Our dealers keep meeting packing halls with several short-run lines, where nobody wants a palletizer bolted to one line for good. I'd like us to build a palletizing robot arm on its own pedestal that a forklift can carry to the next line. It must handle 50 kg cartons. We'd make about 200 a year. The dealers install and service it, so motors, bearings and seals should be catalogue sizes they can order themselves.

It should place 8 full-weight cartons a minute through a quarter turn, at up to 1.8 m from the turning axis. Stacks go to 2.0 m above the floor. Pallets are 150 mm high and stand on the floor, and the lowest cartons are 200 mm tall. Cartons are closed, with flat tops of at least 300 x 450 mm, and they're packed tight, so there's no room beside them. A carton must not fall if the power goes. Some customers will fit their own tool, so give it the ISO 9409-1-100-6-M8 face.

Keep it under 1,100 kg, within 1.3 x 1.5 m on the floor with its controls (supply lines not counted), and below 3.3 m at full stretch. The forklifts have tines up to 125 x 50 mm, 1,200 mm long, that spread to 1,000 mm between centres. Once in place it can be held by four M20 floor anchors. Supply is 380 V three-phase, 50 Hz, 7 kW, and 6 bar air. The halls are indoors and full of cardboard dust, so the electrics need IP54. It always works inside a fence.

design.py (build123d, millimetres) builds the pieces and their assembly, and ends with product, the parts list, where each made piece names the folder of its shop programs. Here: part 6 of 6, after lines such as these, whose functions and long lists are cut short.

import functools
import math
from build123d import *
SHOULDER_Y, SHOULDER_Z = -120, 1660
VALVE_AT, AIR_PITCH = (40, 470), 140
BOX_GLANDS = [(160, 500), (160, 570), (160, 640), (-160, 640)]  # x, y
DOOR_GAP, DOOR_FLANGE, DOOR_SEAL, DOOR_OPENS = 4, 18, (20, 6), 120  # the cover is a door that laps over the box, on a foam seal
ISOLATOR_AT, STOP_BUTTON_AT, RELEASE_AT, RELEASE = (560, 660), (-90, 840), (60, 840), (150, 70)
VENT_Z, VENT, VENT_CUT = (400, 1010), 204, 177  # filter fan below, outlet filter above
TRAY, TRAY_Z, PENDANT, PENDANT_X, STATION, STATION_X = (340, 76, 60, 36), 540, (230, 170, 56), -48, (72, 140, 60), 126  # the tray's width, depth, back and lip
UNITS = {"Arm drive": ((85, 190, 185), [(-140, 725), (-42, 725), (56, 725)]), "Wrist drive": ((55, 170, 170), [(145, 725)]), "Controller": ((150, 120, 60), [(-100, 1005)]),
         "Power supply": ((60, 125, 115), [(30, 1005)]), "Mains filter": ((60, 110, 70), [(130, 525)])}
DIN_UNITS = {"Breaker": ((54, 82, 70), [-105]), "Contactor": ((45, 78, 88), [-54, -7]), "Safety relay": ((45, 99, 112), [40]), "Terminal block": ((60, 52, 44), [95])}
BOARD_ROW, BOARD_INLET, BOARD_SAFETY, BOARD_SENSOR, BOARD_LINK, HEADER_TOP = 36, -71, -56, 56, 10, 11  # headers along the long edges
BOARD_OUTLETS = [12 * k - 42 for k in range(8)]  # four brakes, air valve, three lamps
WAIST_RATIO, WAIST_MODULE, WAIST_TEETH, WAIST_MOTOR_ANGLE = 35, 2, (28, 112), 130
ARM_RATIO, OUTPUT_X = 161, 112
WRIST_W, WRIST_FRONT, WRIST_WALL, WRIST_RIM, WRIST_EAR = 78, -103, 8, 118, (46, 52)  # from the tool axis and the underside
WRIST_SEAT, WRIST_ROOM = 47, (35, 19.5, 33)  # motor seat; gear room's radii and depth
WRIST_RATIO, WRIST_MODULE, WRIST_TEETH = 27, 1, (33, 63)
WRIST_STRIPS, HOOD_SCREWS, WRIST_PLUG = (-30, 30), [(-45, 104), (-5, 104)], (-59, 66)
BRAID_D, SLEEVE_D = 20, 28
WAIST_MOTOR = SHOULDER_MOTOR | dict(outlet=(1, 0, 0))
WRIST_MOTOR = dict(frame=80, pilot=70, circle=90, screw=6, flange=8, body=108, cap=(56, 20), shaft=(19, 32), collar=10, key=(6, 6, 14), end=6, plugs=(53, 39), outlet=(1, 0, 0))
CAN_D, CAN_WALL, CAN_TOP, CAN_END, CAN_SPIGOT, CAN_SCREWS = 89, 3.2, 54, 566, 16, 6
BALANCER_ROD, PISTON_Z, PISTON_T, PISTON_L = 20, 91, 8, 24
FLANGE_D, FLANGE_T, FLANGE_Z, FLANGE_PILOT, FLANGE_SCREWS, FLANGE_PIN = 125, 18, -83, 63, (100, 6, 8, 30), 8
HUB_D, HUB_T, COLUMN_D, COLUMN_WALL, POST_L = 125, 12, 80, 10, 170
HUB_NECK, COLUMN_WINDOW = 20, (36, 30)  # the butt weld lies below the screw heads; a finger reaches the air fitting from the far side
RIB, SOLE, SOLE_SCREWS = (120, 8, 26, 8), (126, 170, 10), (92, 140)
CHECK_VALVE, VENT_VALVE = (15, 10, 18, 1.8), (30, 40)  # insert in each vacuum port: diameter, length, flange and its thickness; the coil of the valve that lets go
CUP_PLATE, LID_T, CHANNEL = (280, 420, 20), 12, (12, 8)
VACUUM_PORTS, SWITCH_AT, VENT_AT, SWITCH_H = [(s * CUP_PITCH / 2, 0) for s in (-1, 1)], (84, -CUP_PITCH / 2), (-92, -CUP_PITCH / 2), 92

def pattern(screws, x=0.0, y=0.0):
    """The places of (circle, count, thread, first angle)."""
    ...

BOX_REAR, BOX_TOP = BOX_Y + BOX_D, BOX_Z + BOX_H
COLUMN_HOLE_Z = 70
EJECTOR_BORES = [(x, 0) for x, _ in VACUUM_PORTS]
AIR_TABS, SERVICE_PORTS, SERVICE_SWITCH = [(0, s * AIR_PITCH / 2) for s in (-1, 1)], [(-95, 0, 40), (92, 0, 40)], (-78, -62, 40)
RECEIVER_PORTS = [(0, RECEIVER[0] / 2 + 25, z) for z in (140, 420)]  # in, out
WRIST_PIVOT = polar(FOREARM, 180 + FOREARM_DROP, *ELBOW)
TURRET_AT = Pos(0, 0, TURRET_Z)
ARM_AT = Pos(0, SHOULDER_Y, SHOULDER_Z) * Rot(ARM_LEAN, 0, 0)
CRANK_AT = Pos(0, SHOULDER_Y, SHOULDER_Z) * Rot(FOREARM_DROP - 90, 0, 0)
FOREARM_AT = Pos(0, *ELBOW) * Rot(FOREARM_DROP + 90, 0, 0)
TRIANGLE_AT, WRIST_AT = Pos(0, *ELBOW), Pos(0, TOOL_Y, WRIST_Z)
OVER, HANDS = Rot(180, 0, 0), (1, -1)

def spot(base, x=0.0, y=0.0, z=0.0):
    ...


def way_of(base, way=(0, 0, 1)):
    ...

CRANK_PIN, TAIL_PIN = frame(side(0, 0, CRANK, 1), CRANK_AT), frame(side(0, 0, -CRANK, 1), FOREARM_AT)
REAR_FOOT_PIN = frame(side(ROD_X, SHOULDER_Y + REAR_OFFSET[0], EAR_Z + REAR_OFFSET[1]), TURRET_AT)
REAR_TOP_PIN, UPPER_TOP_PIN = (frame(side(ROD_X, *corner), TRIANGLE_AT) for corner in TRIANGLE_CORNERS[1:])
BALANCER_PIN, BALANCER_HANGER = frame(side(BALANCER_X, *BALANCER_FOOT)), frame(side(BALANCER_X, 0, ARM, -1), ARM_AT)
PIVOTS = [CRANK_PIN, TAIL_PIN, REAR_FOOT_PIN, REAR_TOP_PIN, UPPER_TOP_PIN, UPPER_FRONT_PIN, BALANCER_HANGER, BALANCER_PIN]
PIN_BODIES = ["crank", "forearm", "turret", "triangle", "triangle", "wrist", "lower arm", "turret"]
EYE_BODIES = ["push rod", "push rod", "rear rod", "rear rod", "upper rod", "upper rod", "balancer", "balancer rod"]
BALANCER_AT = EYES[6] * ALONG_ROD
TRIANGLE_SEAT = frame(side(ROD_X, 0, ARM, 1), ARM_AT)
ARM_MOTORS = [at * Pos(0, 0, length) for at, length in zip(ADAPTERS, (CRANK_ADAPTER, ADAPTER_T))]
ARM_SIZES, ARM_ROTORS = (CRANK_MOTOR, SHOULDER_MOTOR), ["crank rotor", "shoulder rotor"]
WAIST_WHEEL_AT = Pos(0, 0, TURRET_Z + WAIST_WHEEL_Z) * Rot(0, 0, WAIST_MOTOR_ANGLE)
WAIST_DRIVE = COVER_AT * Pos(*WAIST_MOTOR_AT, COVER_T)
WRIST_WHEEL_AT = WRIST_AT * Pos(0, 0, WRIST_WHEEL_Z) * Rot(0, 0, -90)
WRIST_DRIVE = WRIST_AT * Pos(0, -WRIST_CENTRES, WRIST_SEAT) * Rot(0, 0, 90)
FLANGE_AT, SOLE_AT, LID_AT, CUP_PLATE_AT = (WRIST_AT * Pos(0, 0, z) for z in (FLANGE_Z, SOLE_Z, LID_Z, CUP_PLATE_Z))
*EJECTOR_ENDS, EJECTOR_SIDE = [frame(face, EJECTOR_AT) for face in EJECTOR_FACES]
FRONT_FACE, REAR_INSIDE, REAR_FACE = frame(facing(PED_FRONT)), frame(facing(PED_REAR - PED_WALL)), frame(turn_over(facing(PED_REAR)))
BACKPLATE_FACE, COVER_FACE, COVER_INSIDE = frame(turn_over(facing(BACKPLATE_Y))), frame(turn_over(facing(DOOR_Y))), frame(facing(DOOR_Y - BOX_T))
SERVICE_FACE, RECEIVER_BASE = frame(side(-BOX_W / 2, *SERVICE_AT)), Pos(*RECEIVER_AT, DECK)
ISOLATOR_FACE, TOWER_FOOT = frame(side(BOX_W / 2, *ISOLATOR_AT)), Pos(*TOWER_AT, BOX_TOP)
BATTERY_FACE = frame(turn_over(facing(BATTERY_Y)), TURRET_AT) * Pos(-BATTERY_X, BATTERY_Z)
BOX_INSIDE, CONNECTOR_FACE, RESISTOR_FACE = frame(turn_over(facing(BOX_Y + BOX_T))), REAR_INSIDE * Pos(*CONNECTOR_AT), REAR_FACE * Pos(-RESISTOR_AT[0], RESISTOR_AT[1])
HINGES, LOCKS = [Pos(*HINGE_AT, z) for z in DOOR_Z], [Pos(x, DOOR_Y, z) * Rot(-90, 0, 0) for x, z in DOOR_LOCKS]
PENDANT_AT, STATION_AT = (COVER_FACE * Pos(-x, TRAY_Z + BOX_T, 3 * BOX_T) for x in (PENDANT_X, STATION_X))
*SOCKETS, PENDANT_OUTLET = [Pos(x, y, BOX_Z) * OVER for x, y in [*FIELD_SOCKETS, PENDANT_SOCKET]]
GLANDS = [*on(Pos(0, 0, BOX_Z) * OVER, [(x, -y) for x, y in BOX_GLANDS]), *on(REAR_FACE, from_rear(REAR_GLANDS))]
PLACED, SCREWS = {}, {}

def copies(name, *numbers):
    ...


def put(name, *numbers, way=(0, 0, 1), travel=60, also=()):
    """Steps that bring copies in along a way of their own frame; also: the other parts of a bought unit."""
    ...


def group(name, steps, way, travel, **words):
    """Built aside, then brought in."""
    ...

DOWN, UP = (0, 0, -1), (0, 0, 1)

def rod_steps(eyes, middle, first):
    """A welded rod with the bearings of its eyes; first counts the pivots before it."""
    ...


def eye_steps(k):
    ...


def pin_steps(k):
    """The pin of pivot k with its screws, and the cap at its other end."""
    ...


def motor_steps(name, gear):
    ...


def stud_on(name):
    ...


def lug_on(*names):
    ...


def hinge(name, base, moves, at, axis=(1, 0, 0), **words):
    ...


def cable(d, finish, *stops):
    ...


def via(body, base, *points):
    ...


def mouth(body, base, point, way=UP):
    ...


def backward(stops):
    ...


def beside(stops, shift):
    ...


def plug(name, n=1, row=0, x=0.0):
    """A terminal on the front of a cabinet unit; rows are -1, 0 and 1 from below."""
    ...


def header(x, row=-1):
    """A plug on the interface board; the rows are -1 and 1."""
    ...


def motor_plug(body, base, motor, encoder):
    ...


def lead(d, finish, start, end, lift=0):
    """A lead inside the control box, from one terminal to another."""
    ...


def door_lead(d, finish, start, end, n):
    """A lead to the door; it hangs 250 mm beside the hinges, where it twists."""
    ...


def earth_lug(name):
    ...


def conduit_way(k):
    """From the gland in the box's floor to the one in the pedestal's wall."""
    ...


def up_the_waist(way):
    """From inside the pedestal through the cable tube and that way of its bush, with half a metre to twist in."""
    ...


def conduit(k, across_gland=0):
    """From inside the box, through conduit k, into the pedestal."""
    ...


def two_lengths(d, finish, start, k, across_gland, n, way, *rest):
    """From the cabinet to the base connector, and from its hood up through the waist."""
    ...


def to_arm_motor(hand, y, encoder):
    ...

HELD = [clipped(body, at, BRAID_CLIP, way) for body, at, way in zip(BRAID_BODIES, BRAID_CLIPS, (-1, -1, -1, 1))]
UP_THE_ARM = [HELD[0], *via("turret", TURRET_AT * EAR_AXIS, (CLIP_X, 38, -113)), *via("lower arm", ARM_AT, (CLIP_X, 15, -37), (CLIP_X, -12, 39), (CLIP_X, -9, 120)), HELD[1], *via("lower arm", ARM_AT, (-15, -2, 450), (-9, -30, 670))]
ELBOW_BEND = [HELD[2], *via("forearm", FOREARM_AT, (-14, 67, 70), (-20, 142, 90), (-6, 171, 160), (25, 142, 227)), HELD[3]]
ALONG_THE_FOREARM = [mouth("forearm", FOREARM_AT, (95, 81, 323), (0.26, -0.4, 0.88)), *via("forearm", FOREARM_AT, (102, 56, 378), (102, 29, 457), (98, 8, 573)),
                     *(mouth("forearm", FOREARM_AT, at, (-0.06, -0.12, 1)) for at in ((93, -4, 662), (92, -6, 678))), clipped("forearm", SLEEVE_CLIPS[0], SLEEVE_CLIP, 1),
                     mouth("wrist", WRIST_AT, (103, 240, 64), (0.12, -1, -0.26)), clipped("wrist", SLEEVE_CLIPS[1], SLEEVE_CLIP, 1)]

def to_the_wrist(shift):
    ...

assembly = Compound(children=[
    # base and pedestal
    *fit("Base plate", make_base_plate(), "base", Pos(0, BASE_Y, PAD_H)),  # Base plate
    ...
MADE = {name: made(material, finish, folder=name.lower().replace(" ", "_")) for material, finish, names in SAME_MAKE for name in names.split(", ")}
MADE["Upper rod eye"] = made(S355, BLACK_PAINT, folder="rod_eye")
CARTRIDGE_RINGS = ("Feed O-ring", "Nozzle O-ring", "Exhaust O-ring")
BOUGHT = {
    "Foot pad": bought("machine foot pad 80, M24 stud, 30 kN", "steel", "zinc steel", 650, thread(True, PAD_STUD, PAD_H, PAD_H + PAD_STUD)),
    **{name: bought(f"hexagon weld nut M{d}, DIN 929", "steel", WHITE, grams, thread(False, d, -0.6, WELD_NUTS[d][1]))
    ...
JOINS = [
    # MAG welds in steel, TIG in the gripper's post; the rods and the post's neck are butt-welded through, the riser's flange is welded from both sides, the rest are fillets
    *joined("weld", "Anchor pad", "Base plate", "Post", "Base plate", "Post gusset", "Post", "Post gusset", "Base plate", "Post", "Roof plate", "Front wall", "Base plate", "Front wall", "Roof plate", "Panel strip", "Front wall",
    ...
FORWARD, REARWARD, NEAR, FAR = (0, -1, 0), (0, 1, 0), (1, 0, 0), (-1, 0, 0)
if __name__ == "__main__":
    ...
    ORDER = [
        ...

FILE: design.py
        *group("rear", [*put("Rear wall"), *put("Rear wall nut", travel=20), *put("Air unit nut"), *put("Wall unit nut"), *stud_on("Rear wall"), *put("Box rail"), *put("Box stud, thread lock"), *put("Wall bar", way=(0, 1, 0)), *lug_on("Rear wall"),
                        *put("Air valve"), *put("Air unit screw"), *put("Base connector", also=["Base connector hood"]), *put("Braking resistor"), *put("Wall unit screw"),
                        *put("Cable gland", 4, 5, 6), *put("Air gland"), *put("Gland nut", 5, 6, 7, 8)], REARWARD, 150),
        *put("Rear wall screw"),
        *(step for n in (1, 2, 3, 4) for step in group(f"pocket {n}", put("Pocket foot", n) + put("Pocket tube", n, way=REARWARD) + put("Pocket gusset", n, way=(1, 1, 0)), UP, 60)), *put("Pocket screw"),
        # waist
        *put("Waist plate dowel"), *put("Waist plate"), *put("Waist plate screw"), *put("Stop pin"), *put("Waist buffer"), *put("Zero pin", 1),
        *put("Waist reducer case", also=["Waist reducer carrier", "Waist reducer input"]), *put("Waist case screw", travel=40), *put("Drain plug", 1),
        *group("turret", put("Turret") + put("Stop block dowel") + put("Stop block") + put("Stop block screw") + put("Zero pin", 2, way=DOWN) + put("Ear buffer", travel=30) + put("Eye bolt"), UP, 150),
        *put("Turret screw"), {"put": ["Waist wheel-1"], "path": [[0, 0, 140], [0, 400, 0]]}, *put("Waist wheel screw"), *put("Waist seal"), {"put": copies("Gear cover dowel"), "path": [[0, 0, 140], [0, 400, 0]]},
        {"group": "gear cover", "steps": put("Gear cover") + put("Crank post") + put("Cable tube", travel=170) + put("Grease nipple", 1)}, {"put": ["@gear cover"], "path": [[0, 0, 240], [0, 500, 0]]},
        *put("Stop buffer", 1), *put("Gear cover screw"), *put("Harness bush", travel=20), *put("Bracket spacer"),
        *group("harness bracket", put("Harness bracket") + put("Harness clip", 1, travel=20) + put("Harness clip screw", 1, travel=30) + put("Harness clip nut", 1), UP, 60), *put("Bracket screw, thread lock"),
        *group("waist motor", motor_steps("Waist", "Waist pinion") + put("Waist pinion washer") + put("Waist pinion screw, thread lock"), UP, 500), *put("Waist motor screw"),
        *put("Battery box"), *put("Battery box screw"),
        # shoulder: the crank's bearing is pressed home by its inner ring on the bench, and slides into the lower arm with it; the reducers slide in through the turret's ears
        {"group": "crank", "steps": put("Crank") + put("Crank bearing inner ring", also=["Crank bearing outer ring"])},
        *group("lower arm", [*put("Lower arm"), {"put": ["Guard ring-1"], "path": [[30, 0, 0], way_of(ARM_AT, (0, 0, -300))]}, *put("Harness clip", 2, 3, travel=30), *put("Harness clip screw", 2, 3, travel=30),
                             {"put": ["@crank"], "path": [[-44, 0, 0], way_of(ARM_AT, (0, 0, -400))]}, *put("Stop buffer", 2, 3, travel=25), *put("Tail buffer")], UP, 500),
        *put("Arm reducer case", also=["Arm reducer carrier"], travel=150), *put("Arm carrier screw", travel=130),
        *(step for n, name, way in ((1, "Crank", NEAR), (2, "Shoulder", FAR)) for step in group(f"adapter {n}", put(f"{name} adapter") + put("Adapter O-ring", n, way=DOWN) + put("Input seal", n, way=DOWN), way, 100)),
        *put("Arm case screw", travel=80),
        *(step for n, name, way in ((1, "Crank", NEAR), (2, "Shoulder", FAR)) for step in group(f"motor {n}", motor_steps(name, f"{name} input gear") + put("Input gear screw, thread lock", n, travel=130), way, 200)),
        *put("Crank motor screw"), *put("Shoulder motor screw"), *put("Grease nipple", 2, 3), *put("Drain plug", 2, 3),
        # elbow, rods and balancer
        *put("Forearm", way=REARWARD, travel=200), *put("Elbow shaft", travel=330), *put("Shaft set screw, thread lock", 1), *put("Elbow spacer", travel=130), *put("Elbow bearing inner ring", way=DOWN, travel=130, also=["Elbow bearing outer ring"]), *put("Elbow shim", travel=130),
        *(step for n, way in ((1, NEAR), (2, FAR)) for step in group(f"elbow cap {n}", put("Elbow cap", n) + put("Elbow seal", n), way, 120)), *put("Elbow cap screw"),
        *put("Harness clip", 4, travel=40), *put("Harness clip screw", 4), *put("Harness clamp", way=NEAR), *put("Clamp screw"), *put("Sleeve clip", 1), *put("Harness clip screw", 5), *put("Harness clip nut", 2, travel=20),

        *group("push rod", rod_steps([put("Push rod eye", n, way=FAR) for n in (1, 2)], put("Link tube", 1), 0), way_of(CRANK_AT), 150), *pin_steps(0), *pin_steps(1), *put("Tail sleeve", way=DOWN), *put("Tail screw, thread lock"),
        *group("triangle", [*put("Triangle"), *(step for n in (1, 2) for step in put("Triangle bearing outer ring", n, way=DOWN, travel=90, also=["Triangle bearing inner ring"])), *put("Triangle circlip", way=DOWN)], FAR, 100),
        *put("Triangle cap", way=DOWN), *put("Triangle cap screw, thread lock"),
        *group("rear rod", rod_steps([put("Rod eye", n, way=FAR) for n in (1, 2)], put("Link tube", 2), 2), REARWARD, 150), *pin_steps(2), *pin_steps(3),
        {"group": "can", "steps": [*put("Rod eye", 3), *put("Balancer head"), *put("Balancer tube"), *put("Balancer liner", travel=520), *eye_steps(6)]},
        {"group": "piston", "steps": put("Piston") + put("Stop tube")},
        {"group": "foot", "steps": put("Balancer foot") + put("Balancer bush")},
        *group("balancer", [*put("Rod eye", 4), *put("Spring rod", way=DOWN), *eye_steps(7), *({"put": [name], "from": way_of(BALANCER_AT, DOWN), "travel": 560} for name in ("@foot", "Balancer spring-1", "@piston", "Piston nut-1", "@can")),
                            *put("Balancer screw, thread lock")], NEAR, 150, turn={"at": spot(BALANCER_HANGER), "axis": NEAR, "angle": -15}), *pin_steps(6), *pin_steps(7),
        *put("Balancer pin circlip", way=DOWN, travel=10), *put("Grease nipple", 5, travel=20),
        # wrist
        *group("wrist", [*put("Wrist housing"),
                         *group("wrist reducer", [*put("Wrist reducer case", also=["Wrist reducer carrier", "Wrist reducer input"]), *put("Wrist wheel"), *put("Wrist wheel screw"), *put("Wrist seal")], DOWN, 60),
                         *put("Wrist case screw"), *put("Guide tube", travel=200), *put("Grease nipple", 4), *put("Drain plug", 4),
                         *group("wrist motor", motor_steps("Wrist", "Wrist pinion") + put("Wrist pinion washer") + put("Wrist pinion screw, thread lock"), UP, 200), *put("Wrist motor screw"),
                         *put("Air socket"), *put("Hood", travel=120), *put("Hood screw"), *put("Tool flange", way=DOWN), *put("Tool flange screw"), *put("Tool dowel", way=DOWN)], way_of(FOREARM_AT), 200),
        *put("Wrist shaft", travel=160), *put("Shaft set screw, thread lock", 2), *put("Wrist spacer"), *put("Wrist bearing inner ring", way=DOWN, also=["Wrist bearing outer ring"]), *put("Wrist shim"), *put("Wrist cap"), *put("Wrist cap screw"),
        *put("Clip spacer"), *put("Sleeve clip", 2), *put("Sleeve clip screw"),
        *group("upper rod", rod_steps([put("Upper rod eye", n, way=FAR) for n in (1, 2)], put("Upper tube"), 4), UP, 150), *pin_steps(4), *pin_steps(5),
        # the gripper is built and leak-tested on the bench, and screwed on as one
        *group("gripper", [
            *put("Cup plate"), *put("Lid washer"), *put("Lid O-ring"), *put("Sealing cord"), *group("lid", put("Manifold lid") + put("Vacuum check valve"), UP, 60), *put("Lid screw"), *put("Vacuum switch"), *put("Vent valve"), *put("Sole washer", 1, 2, 3, 4), *put("Port O-ring"),
            *({"group": f"cartridge {n}", "steps": put("Ejector cartridge", n) + [step for name in CARTRIDGE_RINGS for step in put(name, n, way=DOWN, travel=130)]} for n in (1, 2)),
            *group("ejector", [*put("Ejector body"), *put("Ejector plug, thread seal"), *({"put": [f"@cartridge {n}"], "from": list(REARWARD), "travel": 190} for n in (1, 2)),
                               *put("Feed cap"), *put("Exhaust cap"), *put("Silencer"), *put("End cap screw"), *put("Air fitting")], UP, 60),
            *group("gripper post", put("Gripper sole") + put("Gripper column") + put("Gripper rib", way=(1, 1, 0)) + put("Gripper hub") + put("Grommet", travel=20), UP, 60),
            *put("Sole washer", 5, 6, 7, 8, travel=20), *put("Sole screw, thread seal", travel=70), *put("Cup stem", way=DOWN, also=["Suction cup"])], DOWN, 60),
        *({"put": [f"Hub screw-{n}"], "path": [[0, 0, -28], way_of(FLANGE_AT * OVER, (5 * x, 5 * y, 0))]} for n, (x, y) in enumerate(pattern(FLANGE_SCREWS), 1)),
        # the control box is fitted out on its back, then hung on its studs
        *group("box", [*put("Box shell"), *put("Backplate spacer"), *put("Fitting nut", 5, 6), *group("box floor", put("Box floor") + stud_on("Box floor"), DOWN, 60), *put("Box roof"), *put("Box sill", way=DOWN), *put("Hinge post", way=FAR), *put("Fitting nut", 7, 8, 9),
                       *put("Cable gland", 1, 2, 3), *put("Supply gland"), *put("Gland nut", 1, 2, 3, 4), *put("Field socket"), *put("Field socket nut"), *put("Pendant socket"), *put("Pendant socket nut"), *lug_on("Box floor"),
                       *put("Signal tower", also=["Green lamp", "Amber lamp", "Red lamp"]), *put("Fitting screw", 7, 8, 9, travel=12), *put("Filter regulator"), *put("Regulator screw"), *put("Regulator nut"),
                       *group("backplate", [*put("Backplate"), *stud_on("Backplate"), *lug_on("Backplate"), *(step for name in UNITS for step in put(name)), *put("DIN rail"), *put("Unit screw, thread lock"),
                                            *(step for name in DIN_UNITS for step in put(name)), *put("Board standoff"), *put("Interface board"), *put("Board screw")], REARWARD, 420),
                       *put("Backplate screw"), *put("Isolator", travel=80), *put("Fitting screw", 5, 6)], REARWARD, 100), *put("Box nut"),
        {"group": "door", "steps": [*put("Box cover"), *put("Hinge leaf", way=FAR), *put("Pendant tray", way=REARWARD), *put("Fitting nut", 1, 2, 3, 4), *stud_on("Box cover"), *lug_on("Box cover"), *put("Door seal"),
                                    *put("Lock barrel", also=["Lock spindle"]), *put("Lock nut"), *put("Lock cam", way=DOWN), *put("Lock cam screw, thread lock"),
                                    *put("Brake release"), *put("Fitting screw", 1, 2, 3, 4), *put("Stop button"), *put("Button nut"), *put("Fan", travel=80), *put("Outlet filter")]},
        # the door is dropped on its pins while it stands open, and its cams are turned once it is shut
        {"put": ["@door"], "turn": {"at": spot(HINGES[0]), "axis": UP, "angle": 90}, "from": UP, "travel": 60}, *put("Teach pendant", way=REARWARD), *put("Gate station", way=REARWARD),
        *group("front panel", put("Front panel") + put("Flush pull"), FORWARD, 60), *put("Panel screw"), *put("Hatch"), *put("Hatch screw")]

    # Rails: 380 V three-phase, 16 A: inlet through a clamping gland, isolator, breaker, filter, two contactors in series, terminals, four drives (6, 6, 6 and 3.5 A; 18 A peak on 2.5 mm2).
    # The drives share their DC link and one braking resistor, which is outside the box.
    # Earth, 4 mm2: from the terminals to a stud each on backplate, box, door, rear wall and pedestal, and through the drives and motor cables to turret and wrist.
    # 24 V, 10 A, from the power supply, ahead of the contactors: controller with pendant, the drives' control supply (0.5 A each), safety relay, fan, interface board (fuse 6.3 A). 3.6 V from the battery box to each encoder's cable.
    # Each motor has a power cable from its drive, with two brake cores from the board's outputs 1 to 4 (1 A each), and an encoder cable to its drive. All part at the base connector, so the arm lifts off with its harness.
    # The board's other outputs work the three lamps and, side by side on output 5, the air valve and the gripper's vent valve; its input reads the vacuum switch. Vent valve and vacuum switch share one lead.
    # Two field sockets bring the conveyor's carton sensor and the air's pressure switch to the controller.
    # Stop buttons on pendant, gate station and door, and the fence's gate switch, go to the safety relay in two channels. It tells the controller at once, which brakes the axes on their path;
    # 0.5 s later its contacts open the safe torque off of all four drives, both contactors and the brakes' rail (stop category 1). Control supply, lamps and valve stay on.
    # Only the reset button of the gate station, outside the fence, closes it again. With the mode key at teach, the pendant's enabling switch stands for the gate, at 250 mm/s.
    # With the drives off, the brake release's key feeds the brakes' rail and each of its buttons lifts one brake while it is held.
    # Air, 6 bar: pressure switch, non-return valve, dump valve, filter regulator, receiver, air valve, ejectors. Without current the air valve is open and the vent valve shut, so a stop or a power cut keeps the vacuum;
    # a carton goes only when both are switched. If the supply fails, the switch has the carton set down while the receiver runs the ejectors, 3.9 s from 6 to 4 bar.
    # If the tube bursts, the check valves shut the cups off and the vacuum switch stops the arm: tight goods stay on, a porous carton only for a moment, so the fence stays shut while one is lifted.
    # For nights and service the dump valve is padlocked, like the isolator: it shuts the supply off and empties receiver and gripper.
    POWER, MOTOR, SIGNAL, AIR, EARTH, SLEEVING = "black rubber", "#e8741c rubber", "#1c8a4a rubber", "#2a6fc8 plastic", "#9bc21c plastic", "#b4aec6 rubber"
    WAIST_PLUGS = [motor_plug("turret", WAIST_DRIVE, WAIST_MOTOR, encoder) for encoder in (False, True)]
    WRIST_PLUGS = [motor_plug("wrist", WRIST_DRIVE, WRIST_MOTOR, encoder) for encoder in (False, True)]
    DOWN_THE_TOOL = [mouth("wrist", WRIST_AT, (0, 2, WRIST_SEAT + 8), DOWN), mouth("wrist", WRIST_AT, (0, 2, FLANGE_Z + 10), DOWN)]
    AIR_TEE = (60, 35, 141)
    SLACK_TURN = via("tool", SOLE_AT, (-2, -7, 178), (-17, -2, 156), (-12, 21, 142), (13, 20, 131), (23, -6, 120), (4, -24, 106), (-2, -14, 84))  # it winds in and out as the tool turns
    TO_THE_GRIPPER = [*to_the_wrist(3), *via("wrist", WRIST_AT, (62, 25, 140), (8, 2, 112)), *beside(DOWN_THE_TOOL, Vector(0, -7.5, 0)), *SLACK_TURN]
    DRIVES = (("Arm drive", 1), ("Arm drive", 2), ("Arm drive", 3), ("Wrist drive", 1))
    DRIVE_CHAIN = (("Arm drive", 2, "Arm drive", 1), ("Arm drive", 3, "Arm drive", 2), ("Wrist drive", 1, "Arm drive", 3))
    CABLES = [
        *(cable(28, POWER, *conduit_way(k)) for k in range(3)),
        cable(BRAID_D, POWER, *UP_THE_ARM, *ELBOW_BEND), cable(BRAID_D, SLEEVING, HELD[3], *ALONG_THE_FOREARM[:2]),
        cable(SLEEVE_D, SLEEVING, *ALONG_THE_FOREARM), cable(SLEEVE_D + 3, POWER, *ALONG_THE_FOREARM[4:6]),  # a strap closes the sleeve
        cable(22, POWER, ("base", (BOX_GLANDS[3][0], BOX_REAR + 160, 11), FORWARD), mouth("base", GLANDS[3], (0, 0, 30), DOWN), mouth("base", GLANDS[3], (0, 0, -40), DOWN), ("base", (0, 620, 600)), mouth("base", ISOLATOR_FACE, (0, 0, -60))),
        *two_lengths(11, MOTOR, plug("Arm drive", 1, -1), 0, -6, 0, 3, *via("turret", TURRET_AT, (-8, 2, 130)), WAIST_PLUGS[0]),
        *two_lengths(11, MOTOR, plug("Arm drive", 2, -1), 0, 6, 1, 5, *to_arm_motor(-1, -42, False)),
        *two_lengths(11, MOTOR, plug("Arm drive", 3, -1), 1, -5, 2, 0, *to_arm_motor(1, -16, False)),
        *two_lengths(8, POWER, plug("Wrist drive", 1, -1), 1, 6, 3, 7, *to_the_wrist(-5), mouth("wrist", WRIST_AT, (68, 22, 128), (-1, -0.6, -0.35)), WRIST_PLUGS[0]),
        *two_lengths(6, SIGNAL, plug("Arm drive", 1), 2, -9, 0, 2, *via("turret", TURRET_AT, (0, 19, 190)), WAIST_PLUGS[1]),
        *two_lengths(6, SIGNAL, plug("Arm drive", 2), 2, -3, 1, 4, *to_arm_motor(-1, -54, True)),
        *two_lengths(6, SIGNAL, plug("Arm drive", 3), 2, 3, 2, 1, *to_arm_motor(1, 0, True)),
        *two_lengths(6, SIGNAL, plug("Wrist drive"), 2, 9, 3, 6, *to_the_wrist(6), *via("wrist", WRIST_AT, (62, 22, 156)), WRIST_PLUGS[1]),
        *(cable(3, SIGNAL, mouth("turret", BATTERY_FACE, (4 * n - 6, 34, 40), REARWARD), *via("turret", TURRET_AT, (98 - 4 * n, 215, 166), (86 - 4 * n, 116, 150)), *backward(up_the_waist(way)[-1:])) for n, way in enumerate((1, 2, 4, 6))),
        *two_lengths(5, SLEEVING, header(BOARD_SENSOR), 2, 0, 4, 9, *TO_THE_GRIPPER,
                     *(mouth("tool", SOLE_AT, (COLUMN_D / 2 + x, 0, SOLE[2] + COLUMN_HOLE_Z), NEAR) for x in (-12, 6)), mouth("tool", LID_AT, (*SWITCH_AT, LID_T + SWITCH_H), DOWN)),
        *two_lengths(4, SLEEVING, header(BOARD_OUTLETS[4]), 2, 0, 4, 9, *TO_THE_GRIPPER[:-1], *via("tool", SOLE_AT, (-12, -18, 80)),
                     mouth("tool", SOLE_AT, (-COLUMN_D / 2, -6, SOLE[2] + COLUMN_WINDOW[1] + 6), FAR), mouth("tool", LID_AT, (*VENT_AT, LID_T + 8 + VENT_VALVE[1]), DOWN)),
        cable(10, AIR, ("base", (-300, BOX_REAR + 160, 5), FORWARD), ("base", (-280, 690, 200), UP), ("base", (-268, 670, 620), UP), mouth("base", SERVICE_FACE, SERVICE_PORTS[0], NEAR)),
        cable(10, AIR, mouth("base", SERVICE_FACE, SERVICE_PORTS[1], NEAR), ("base", (-262, 375, 630), DOWN), ("base", (-245, 410, 210), DOWN), mouth("base", GLANDS[7], (0, 0, 30), DOWN), mouth("base", GLANDS[7], (0, 0, -30), DOWN),
              mouth("base", RECEIVER_BASE, RECEIVER_PORTS[0], FORWARD)),
        cable(10, AIR, mouth("base", RECEIVER_BASE, RECEIVER_PORTS[1], REARWARD), mouth("base", REAR_INSIDE, (VALVE_AT[0] - 20, VALVE_AT[1] - 10, 24), NEAR)),
        cable(5, POWER, mouth("base", SERVICE_FACE, SERVICE_SWITCH, FORWARD), ("base", (-250, 585, 250), DOWN), ("base", (-205, 577, 195), NEAR), mouth("base", SOCKETS[1], (0, 0, 14), DOWN)),
        cable(10, AIR, mouth("base", REAR_INSIDE, (VALVE_AT[0], VALVE_AT[1] - 20, 44)), *up_the_waist(8), *to_the_wrist(0), *via("wrist", WRIST_AT, AIR_TEE, (12, 14, 116)), *DOWN_THE_TOOL, mouth("tool", SOLE_AT, (0, 0, 22), DOWN)),
        cable(6, AIR, *via("wrist", WRIST_AT, AIR_TEE, (40, 14, 96)), mouth("wrist", WRIST_AT, (44, -33, WRIST_PLUG[1]), FORWARD), mouth("wrist", WRIST_AT, (WRIST_W - 9, *WRIST_PLUG), NEAR)),
        cable(4, POWER, header(BOARD_OUTLETS[4]), *conduit(1), mouth("base", REAR_INSIDE, (VALVE_AT[0], VALVE_AT[1] + 40, 56), DOWN)),
        lead(10, POWER, mouth("base", ISOLATOR_FACE, (0, 12, -60), DOWN), plug("Breaker", 1, 1)),
        lead(10, POWER, plug("Breaker", 1, -1), plug("Mains filter", 1, -1), 110), lead(10, POWER, plug("Mains filter", 1, 1), plug("Contactor", 1, 1), 90),
        lead(10, POWER, plug("Contactor", 1, -1, 8), plug("Contactor", 2, 1, -8), 36), lead(10, POWER, plug("Contactor", 2, -1), plug("Terminal block", 1, -1), 75),
        *(lead(8, POWER, plug("Terminal block", 1, 1, 8 * n - 20), plug(name, k, 1), 150) for n, (name, k) in enumerate(DRIVES)),
        lead(8, POWER, plug("Mains filter"), plug("Power supply", 1, -1), 170),
        cable(6, POWER, plug("Arm drive", 2, -1, -18), *beside(conduit(0), Vector(0, 0, 7)), ("base", (250, 240, 260)), ("base", (248, 292, 540)), ("base", (284, 286, 610)), mouth("base", RESISTOR_FACE, (0, 0, -10))),
        lead(5, POWER, plug("Power supply", 1, 1), plug("Controller", 1, 1), 60), lead(5, POWER, plug("Power supply"), plug("Safety relay", 1, 1), 200),
        door_lead(5, POWER, plug("Power supply", 1, 0, 10), mouth("door", COVER_INSIDE, (-60, VENT_Z[0] + 40, 42), FAR), 0),
        *(lead(5, POWER, plug("Power supply", 1, -1, 6 * n - 12), plug(name, k, 1, -8), 110) for n, (name, k) in enumerate(DRIVES)),
        *(lead(5, POWER, plug("Safety relay", 1, 1, -6 * n - 4), plug(name, k, 0, 4), 130) for n, (name, k) in enumerate(DRIVES)), lead(5, POWER, plug("Safety relay", 1, 0, 14), plug("Controller", 1, 0, 30), 220),
        lead(5, POWER, plug("Safety relay", 1, -1), plug("Contactor", 2), 40), lead(5, POWER, plug("Safety relay", 1, -1, 6), plug("Contactor", 1), 50),
        door_lead(5, POWER, plug("Safety relay"), mouth("door", COVER_INSIDE, (*STOP_BUTTON_AT, 44)), 1),
        *(door_lead(4, POWER, header(x), mouth("door", COVER_INSIDE, (RELEASE_AT[0] + 18 * n - 45, RELEASE_AT[1], 38)), n + 3) for n, x in enumerate([BOARD_INLET, BOARD_SAFETY, *BOARD_OUTLETS[:4]])),
        lead(5, POWER, plug("Power supply", 1, 0, -10), header(BOARD_INLET), 240), lead(5, POWER, plug("Safety relay", 1, 1, 6), header(BOARD_SAFETY), 90),
        *(lead(5, POWER, plug("Safety relay", 1, -1, -6 * n - 6), mouth("base", at, (0, 0, -9), DOWN)) for n, at in enumerate([*SOCKETS[2:], PENDANT_OUTLET])),
        *(cable(5, POWER, plug("Controller", 1, -1, 56 * n - 20), ("base", (-90 - 50 * n, 620, 800)), mouth("base", at, (0, 0, -9))) for n, at in enumerate(SOCKETS[:2])),
        cable(6, SIGNAL, plug("Controller"), ("base", (-110, 640, 800)), mouth("base", PENDANT_OUTLET, (6, 0, -10))),
        # the two 10 m cables are drawn short
        cable(9, POWER, mouth("base", PENDANT_OUTLET, (0, 0, 22)), ("base", (-130, 700, 120)), ("door", (-200, 770, 260), UP), ("door", (-205, 760, 520), UP), mouth("door", PENDANT_AT, (PENDANT[0] / 2, 40, 28), FAR)),
        cable(6, POWER, mouth("base", SOCKETS[3], (0, 0, 14)), ("base", (-60, 730, 110)), ("door", (60, 780, 170)), ("door", (195, 765, 330), UP), ("door", (195, 762, 540), UP), mouth("door", STATION_AT, (-STATION[0] / 2, 30, 30), NEAR)),
        lead(6, SIGNAL, plug("Controller", 1, -1), plug("Arm drive", 1, 1, 18), 110),
        *(lead(6, SIGNAL, plug(a, j, 0, -18), plug(b, k, 0, 12), 50) for a, j, b, k in DRIVE_CHAIN),
        cable(6, SIGNAL, plug("Controller", 1, -1, 20), ("base", (-95, 590, 760)), ("base", (-90, 560, 610)), *backward([header(BOARD_LINK, 1)])),
        *(cable(3, POWER, header(x), *beside([("base", (-60, 600, 590)), ("base", (170, 650, 900)), mouth("base", TOWER_FOOT, (0, 0, -20)), mouth("base", TOWER_FOOT, (0, 0, 60))], Vector(3 * n - 3, 0, 0)))
          for n, x in enumerate(BOARD_OUTLETS[5:])),
        *(lead(4, POWER, header(BOARD_OUTLETS[n]), plug(name, k, -1, 14), 120) for n, (name, k) in enumerate(DRIVES)),
        *(lead(6, POWER, plug(a, j, 1, -18), plug(b, k, 1, 8), 45) for a, j, b, k in DRIVE_CHAIN),
        cable(4, EARTH, mouth("base", GLANDS[3], (8, 0, -14), DOWN), ("base", (-60, 580, 360)), ("base", (80, 505, 400)), *backward([plug("Terminal block", 1, 0, 12)])),
        *(lead(4, EARTH, plug("Terminal block", 1, 0, -8 * n), earth_lug(name), lift) for n, (name, lift) in enumerate([("Backplate", 65), ("Box floor", 110)])),
        door_lead(4, EARTH, plug("Terminal block", 1, 0, -16), earth_lug("Box cover"), 2),
        *(cable(4, EARTH, plug("Terminal block", 1, -1, -12 - 6 * n), *conduit(2), *bend, *backward([earth_lug(name)]))
          for n, (name, bend) in enumerate([("Rear wall", [("base", (170, 250, 130))]), ("Roof plate", [("base", (170, 200, 200)), ("base", (150, 150, 860))])]))]

    PIVOT_WORDS = [("push rod", "crank", CRANK_PIN), ("rear rod", "turret", REAR_FOOT_PIN), ("upper rod", "triangle", UPPER_TOP_PIN), ("balancer", "lower arm", BALANCER_HANGER)]
    SHOULDER_AT = Pos(0, SHOULDER_Y, SHOULDER_Z)
    BODIES = ["base", *sorted({body for places in PLACED.values() for body, _ in places} - {"base"})]
    product = {
        "name": "Relocatable four-axis palletizing robot arm, 50 kg",
        "yearly": 200,
        "pieces": MADE | BOUGHT | SCREWS,
        "bodies": {body: [f"{name}-{n}" for name, places in PLACED.items() for n, (owner, _) in enumerate(places, 1) if owner == body] for body in BODIES},
        "joins": JOINS,
        "joints": [
            hinge("waist", "base", "turret", TURRET_AT, UP, range=[-160, 160]),
            # The controller also keeps the angle between the arms within 30 and 150 degrees (buffers stop them at 27 and 153), and the arm's top under 2968; a range can't hang on another joint
            hinge("shoulder", "turret", "lower arm", SHOULDER_AT, range=[-25, 100], after={"crank": -1.5}),
            hinge("crank", "turret", "crank", SHOULDER_AT, range=[-44, 76], after={"shoulder": 55}),
            hinge("elbow", "lower arm", "forearm", TRIANGLE_AT), hinge("triangle", "lower arm", "triangle", TRIANGLE_SEAT), hinge("wrist", "forearm", "wrist", Pos(0, *WRIST_PIVOT)),
            hinge("tool", "wrist", "tool", FLANGE_AT, UP, range=[-360, 360]),
            *(hinge(body, base, body, at) for body, base, at in PIVOT_WORDS),
            {"name": "balancer rod", "type": "slide", "on": "balancer", "moves": "balancer rod", "at": spot(BALANCER_AT, z=CAN_END), "axis": way_of(BALANCER_AT), "range": [-12, 259]},
            hinge("waist wheel", "turret", "waist wheel", WAIST_WHEEL_AT, UP), hinge("waist rotor", "turret", "waist rotor", WAIST_DRIVE, UP),
            *(hinge(body, "turret", body, at) for body, at in zip(ARM_ROTORS, ARM_MOTORS)),
            hinge("wrist wheel", "wrist", "wrist wheel", WRIST_WHEEL_AT, UP), hinge("wrist rotor", "wrist", "wrist rotor", WRIST_DRIVE, UP),
            hinge("door", "base", "door", HINGES[0], UP, range=[0, DOOR_OPENS], after={"lower lock": 90, "upper lock": 90}, holds_by="hand"),
            *(hinge(body, "door", body, at, REARWARD, range=[0, 90], holds_by=[f"Lock spindle-{n}", f"Lock barrel-{n}"]) for n, (body, at) in enumerate(zip(("lower lock", "upper lock"), LOCKS), 1))],
        "stops": [{"joint": "door", "at": DOOR_OPENS, "between": ["Box cover-1", "Hinge post-1"]}],
        "loops": [{"between": [EYE_BODIES[k], PIN_BODIES[k]], "at": spot(PIVOTS[k]), "axis": NEAR} for k in (1, 3, 5, 7)],
        "couples": [
            {"follows": "waist wheel", "drive": "waist", "ratio": -WAIST_RATIO, "between": ["Waist reducer input-1", "Waist reducer carrier-1"], "unit": True},
            {"follows": "waist rotor", "drive": "waist wheel", "ratio": -WAIST_TEETH[1] / WAIST_TEETH[0], "between": ["Waist pinion-1", "Waist wheel-1"]},
            {"follows": "crank rotor", "drive": "crank", "ratio": ARM_RATIO, "between": ["Crank input gear-1", "Arm reducer carrier-1"], "unit": True},
            {"follows": "shoulder rotor", "drive": "shoulder", "ratio": ARM_RATIO, "between": ["Shoulder input gear-1", "Arm reducer carrier-2"], "unit": True},
            {"follows": "wrist wheel", "drive": "tool", "ratio": -WRIST_RATIO, "between": ["Wrist reducer input-1", "Wrist reducer carrier-1"], "unit": True},
            {"follows": "wrist rotor", "drive": "wrist wheel", "ratio": -WRIST_TEETH[1] / WRIST_TEETH[0], "between": ["Wrist pinion-1", "Wrist wheel-1"]}],
        "springs": [{"copy": "Balancer spring-1", "from": ["balancer rod", spot(BALANCER_AT, z=PISTON_Z + PISTON_T)], "to": ["balancer", spot(BALANCER_AT, z=CAN_END - CAN_SPIGOT)]}],
        # Motor torque x ratio x 0.8; the peak is three times that, or what the reducer allows.
        # With 50 kg, anywhere within those angles, the crank holds 960 N m at most and the shoulder 1360, of which the balancer takes 260.
        # Ten quarter turns a minute at full reach, 1.8 s there with 50 kg (the cups' limit) and 1.2 s back, ask less than 990 N m rms of the waist; fifteen cycles are for shorter swings or lighter cartons.
        "drives": [
            {"joint": "waist", "by": ["Waist motor-1", "Waist motor rotor-1"], "rated": 1070, "peak": 2940, "speed": 120, "brake": True},
            {"joint": "shoulder", "by": ["Shoulder motor-1", "Shoulder motor rotor-1"], "rated": 1230, "peak": 3690, "speed": 110, "brake": True},
            {"joint": "crank", "by": ["Crank motor-1", "Crank motor rotor-1"], "rated": 1230, "peak": 3690, "speed": 110, "brake": True},
            {"joint": "tool", "by": ["Wrist motor-1", "Wrist motor rotor-1"], "rated": 98, "peak": 245, "speed": 250, "brake": True}],
        "tools": [{"on": "Cup plate-1", "at": spot(CUP_PLATE_AT), "payload_kg": 50}],
        "cables": CABLES,
        "order": ORDER,
        "show": [{"move": {"shoulder": 45, "crank": 40}, "seconds": 1.1}, {"move": {"shoulder": 20, "crank": 8}, "seconds": 0.8}, {"move": {"waist": 90, "tool": -90, "shoulder": 35}, "seconds": 1.8},
                 {"move": {"shoulder": 70, "crank": 38}, "seconds": 1}, {"move": {"shoulder": 25, "crank": 5}, "seconds": 0.8}, {"move": {"waist": 0, "tool": 0, "shoulder": 0, "crank": 0}, "seconds": 1.2}],
        "mounted": ["Base plate-1"],  # four M20 floor anchors hold it where it works; without them it stands, with a factor of 1.6 at full load and reach
        "stands": False,
        "spec": {"grams": 980000, "volts": 380, "watts": 7000, "mates": [["Tool flange-1", "PCD 100"]],
                 "flows": [{"of": "air", "bar": 6, "in": spot(SOLE_AT, z=16), "out": spot(EJECTOR_ENDS[1], *EJECTOR_BORES[0], 2), "bore": 2.5}]},
    }
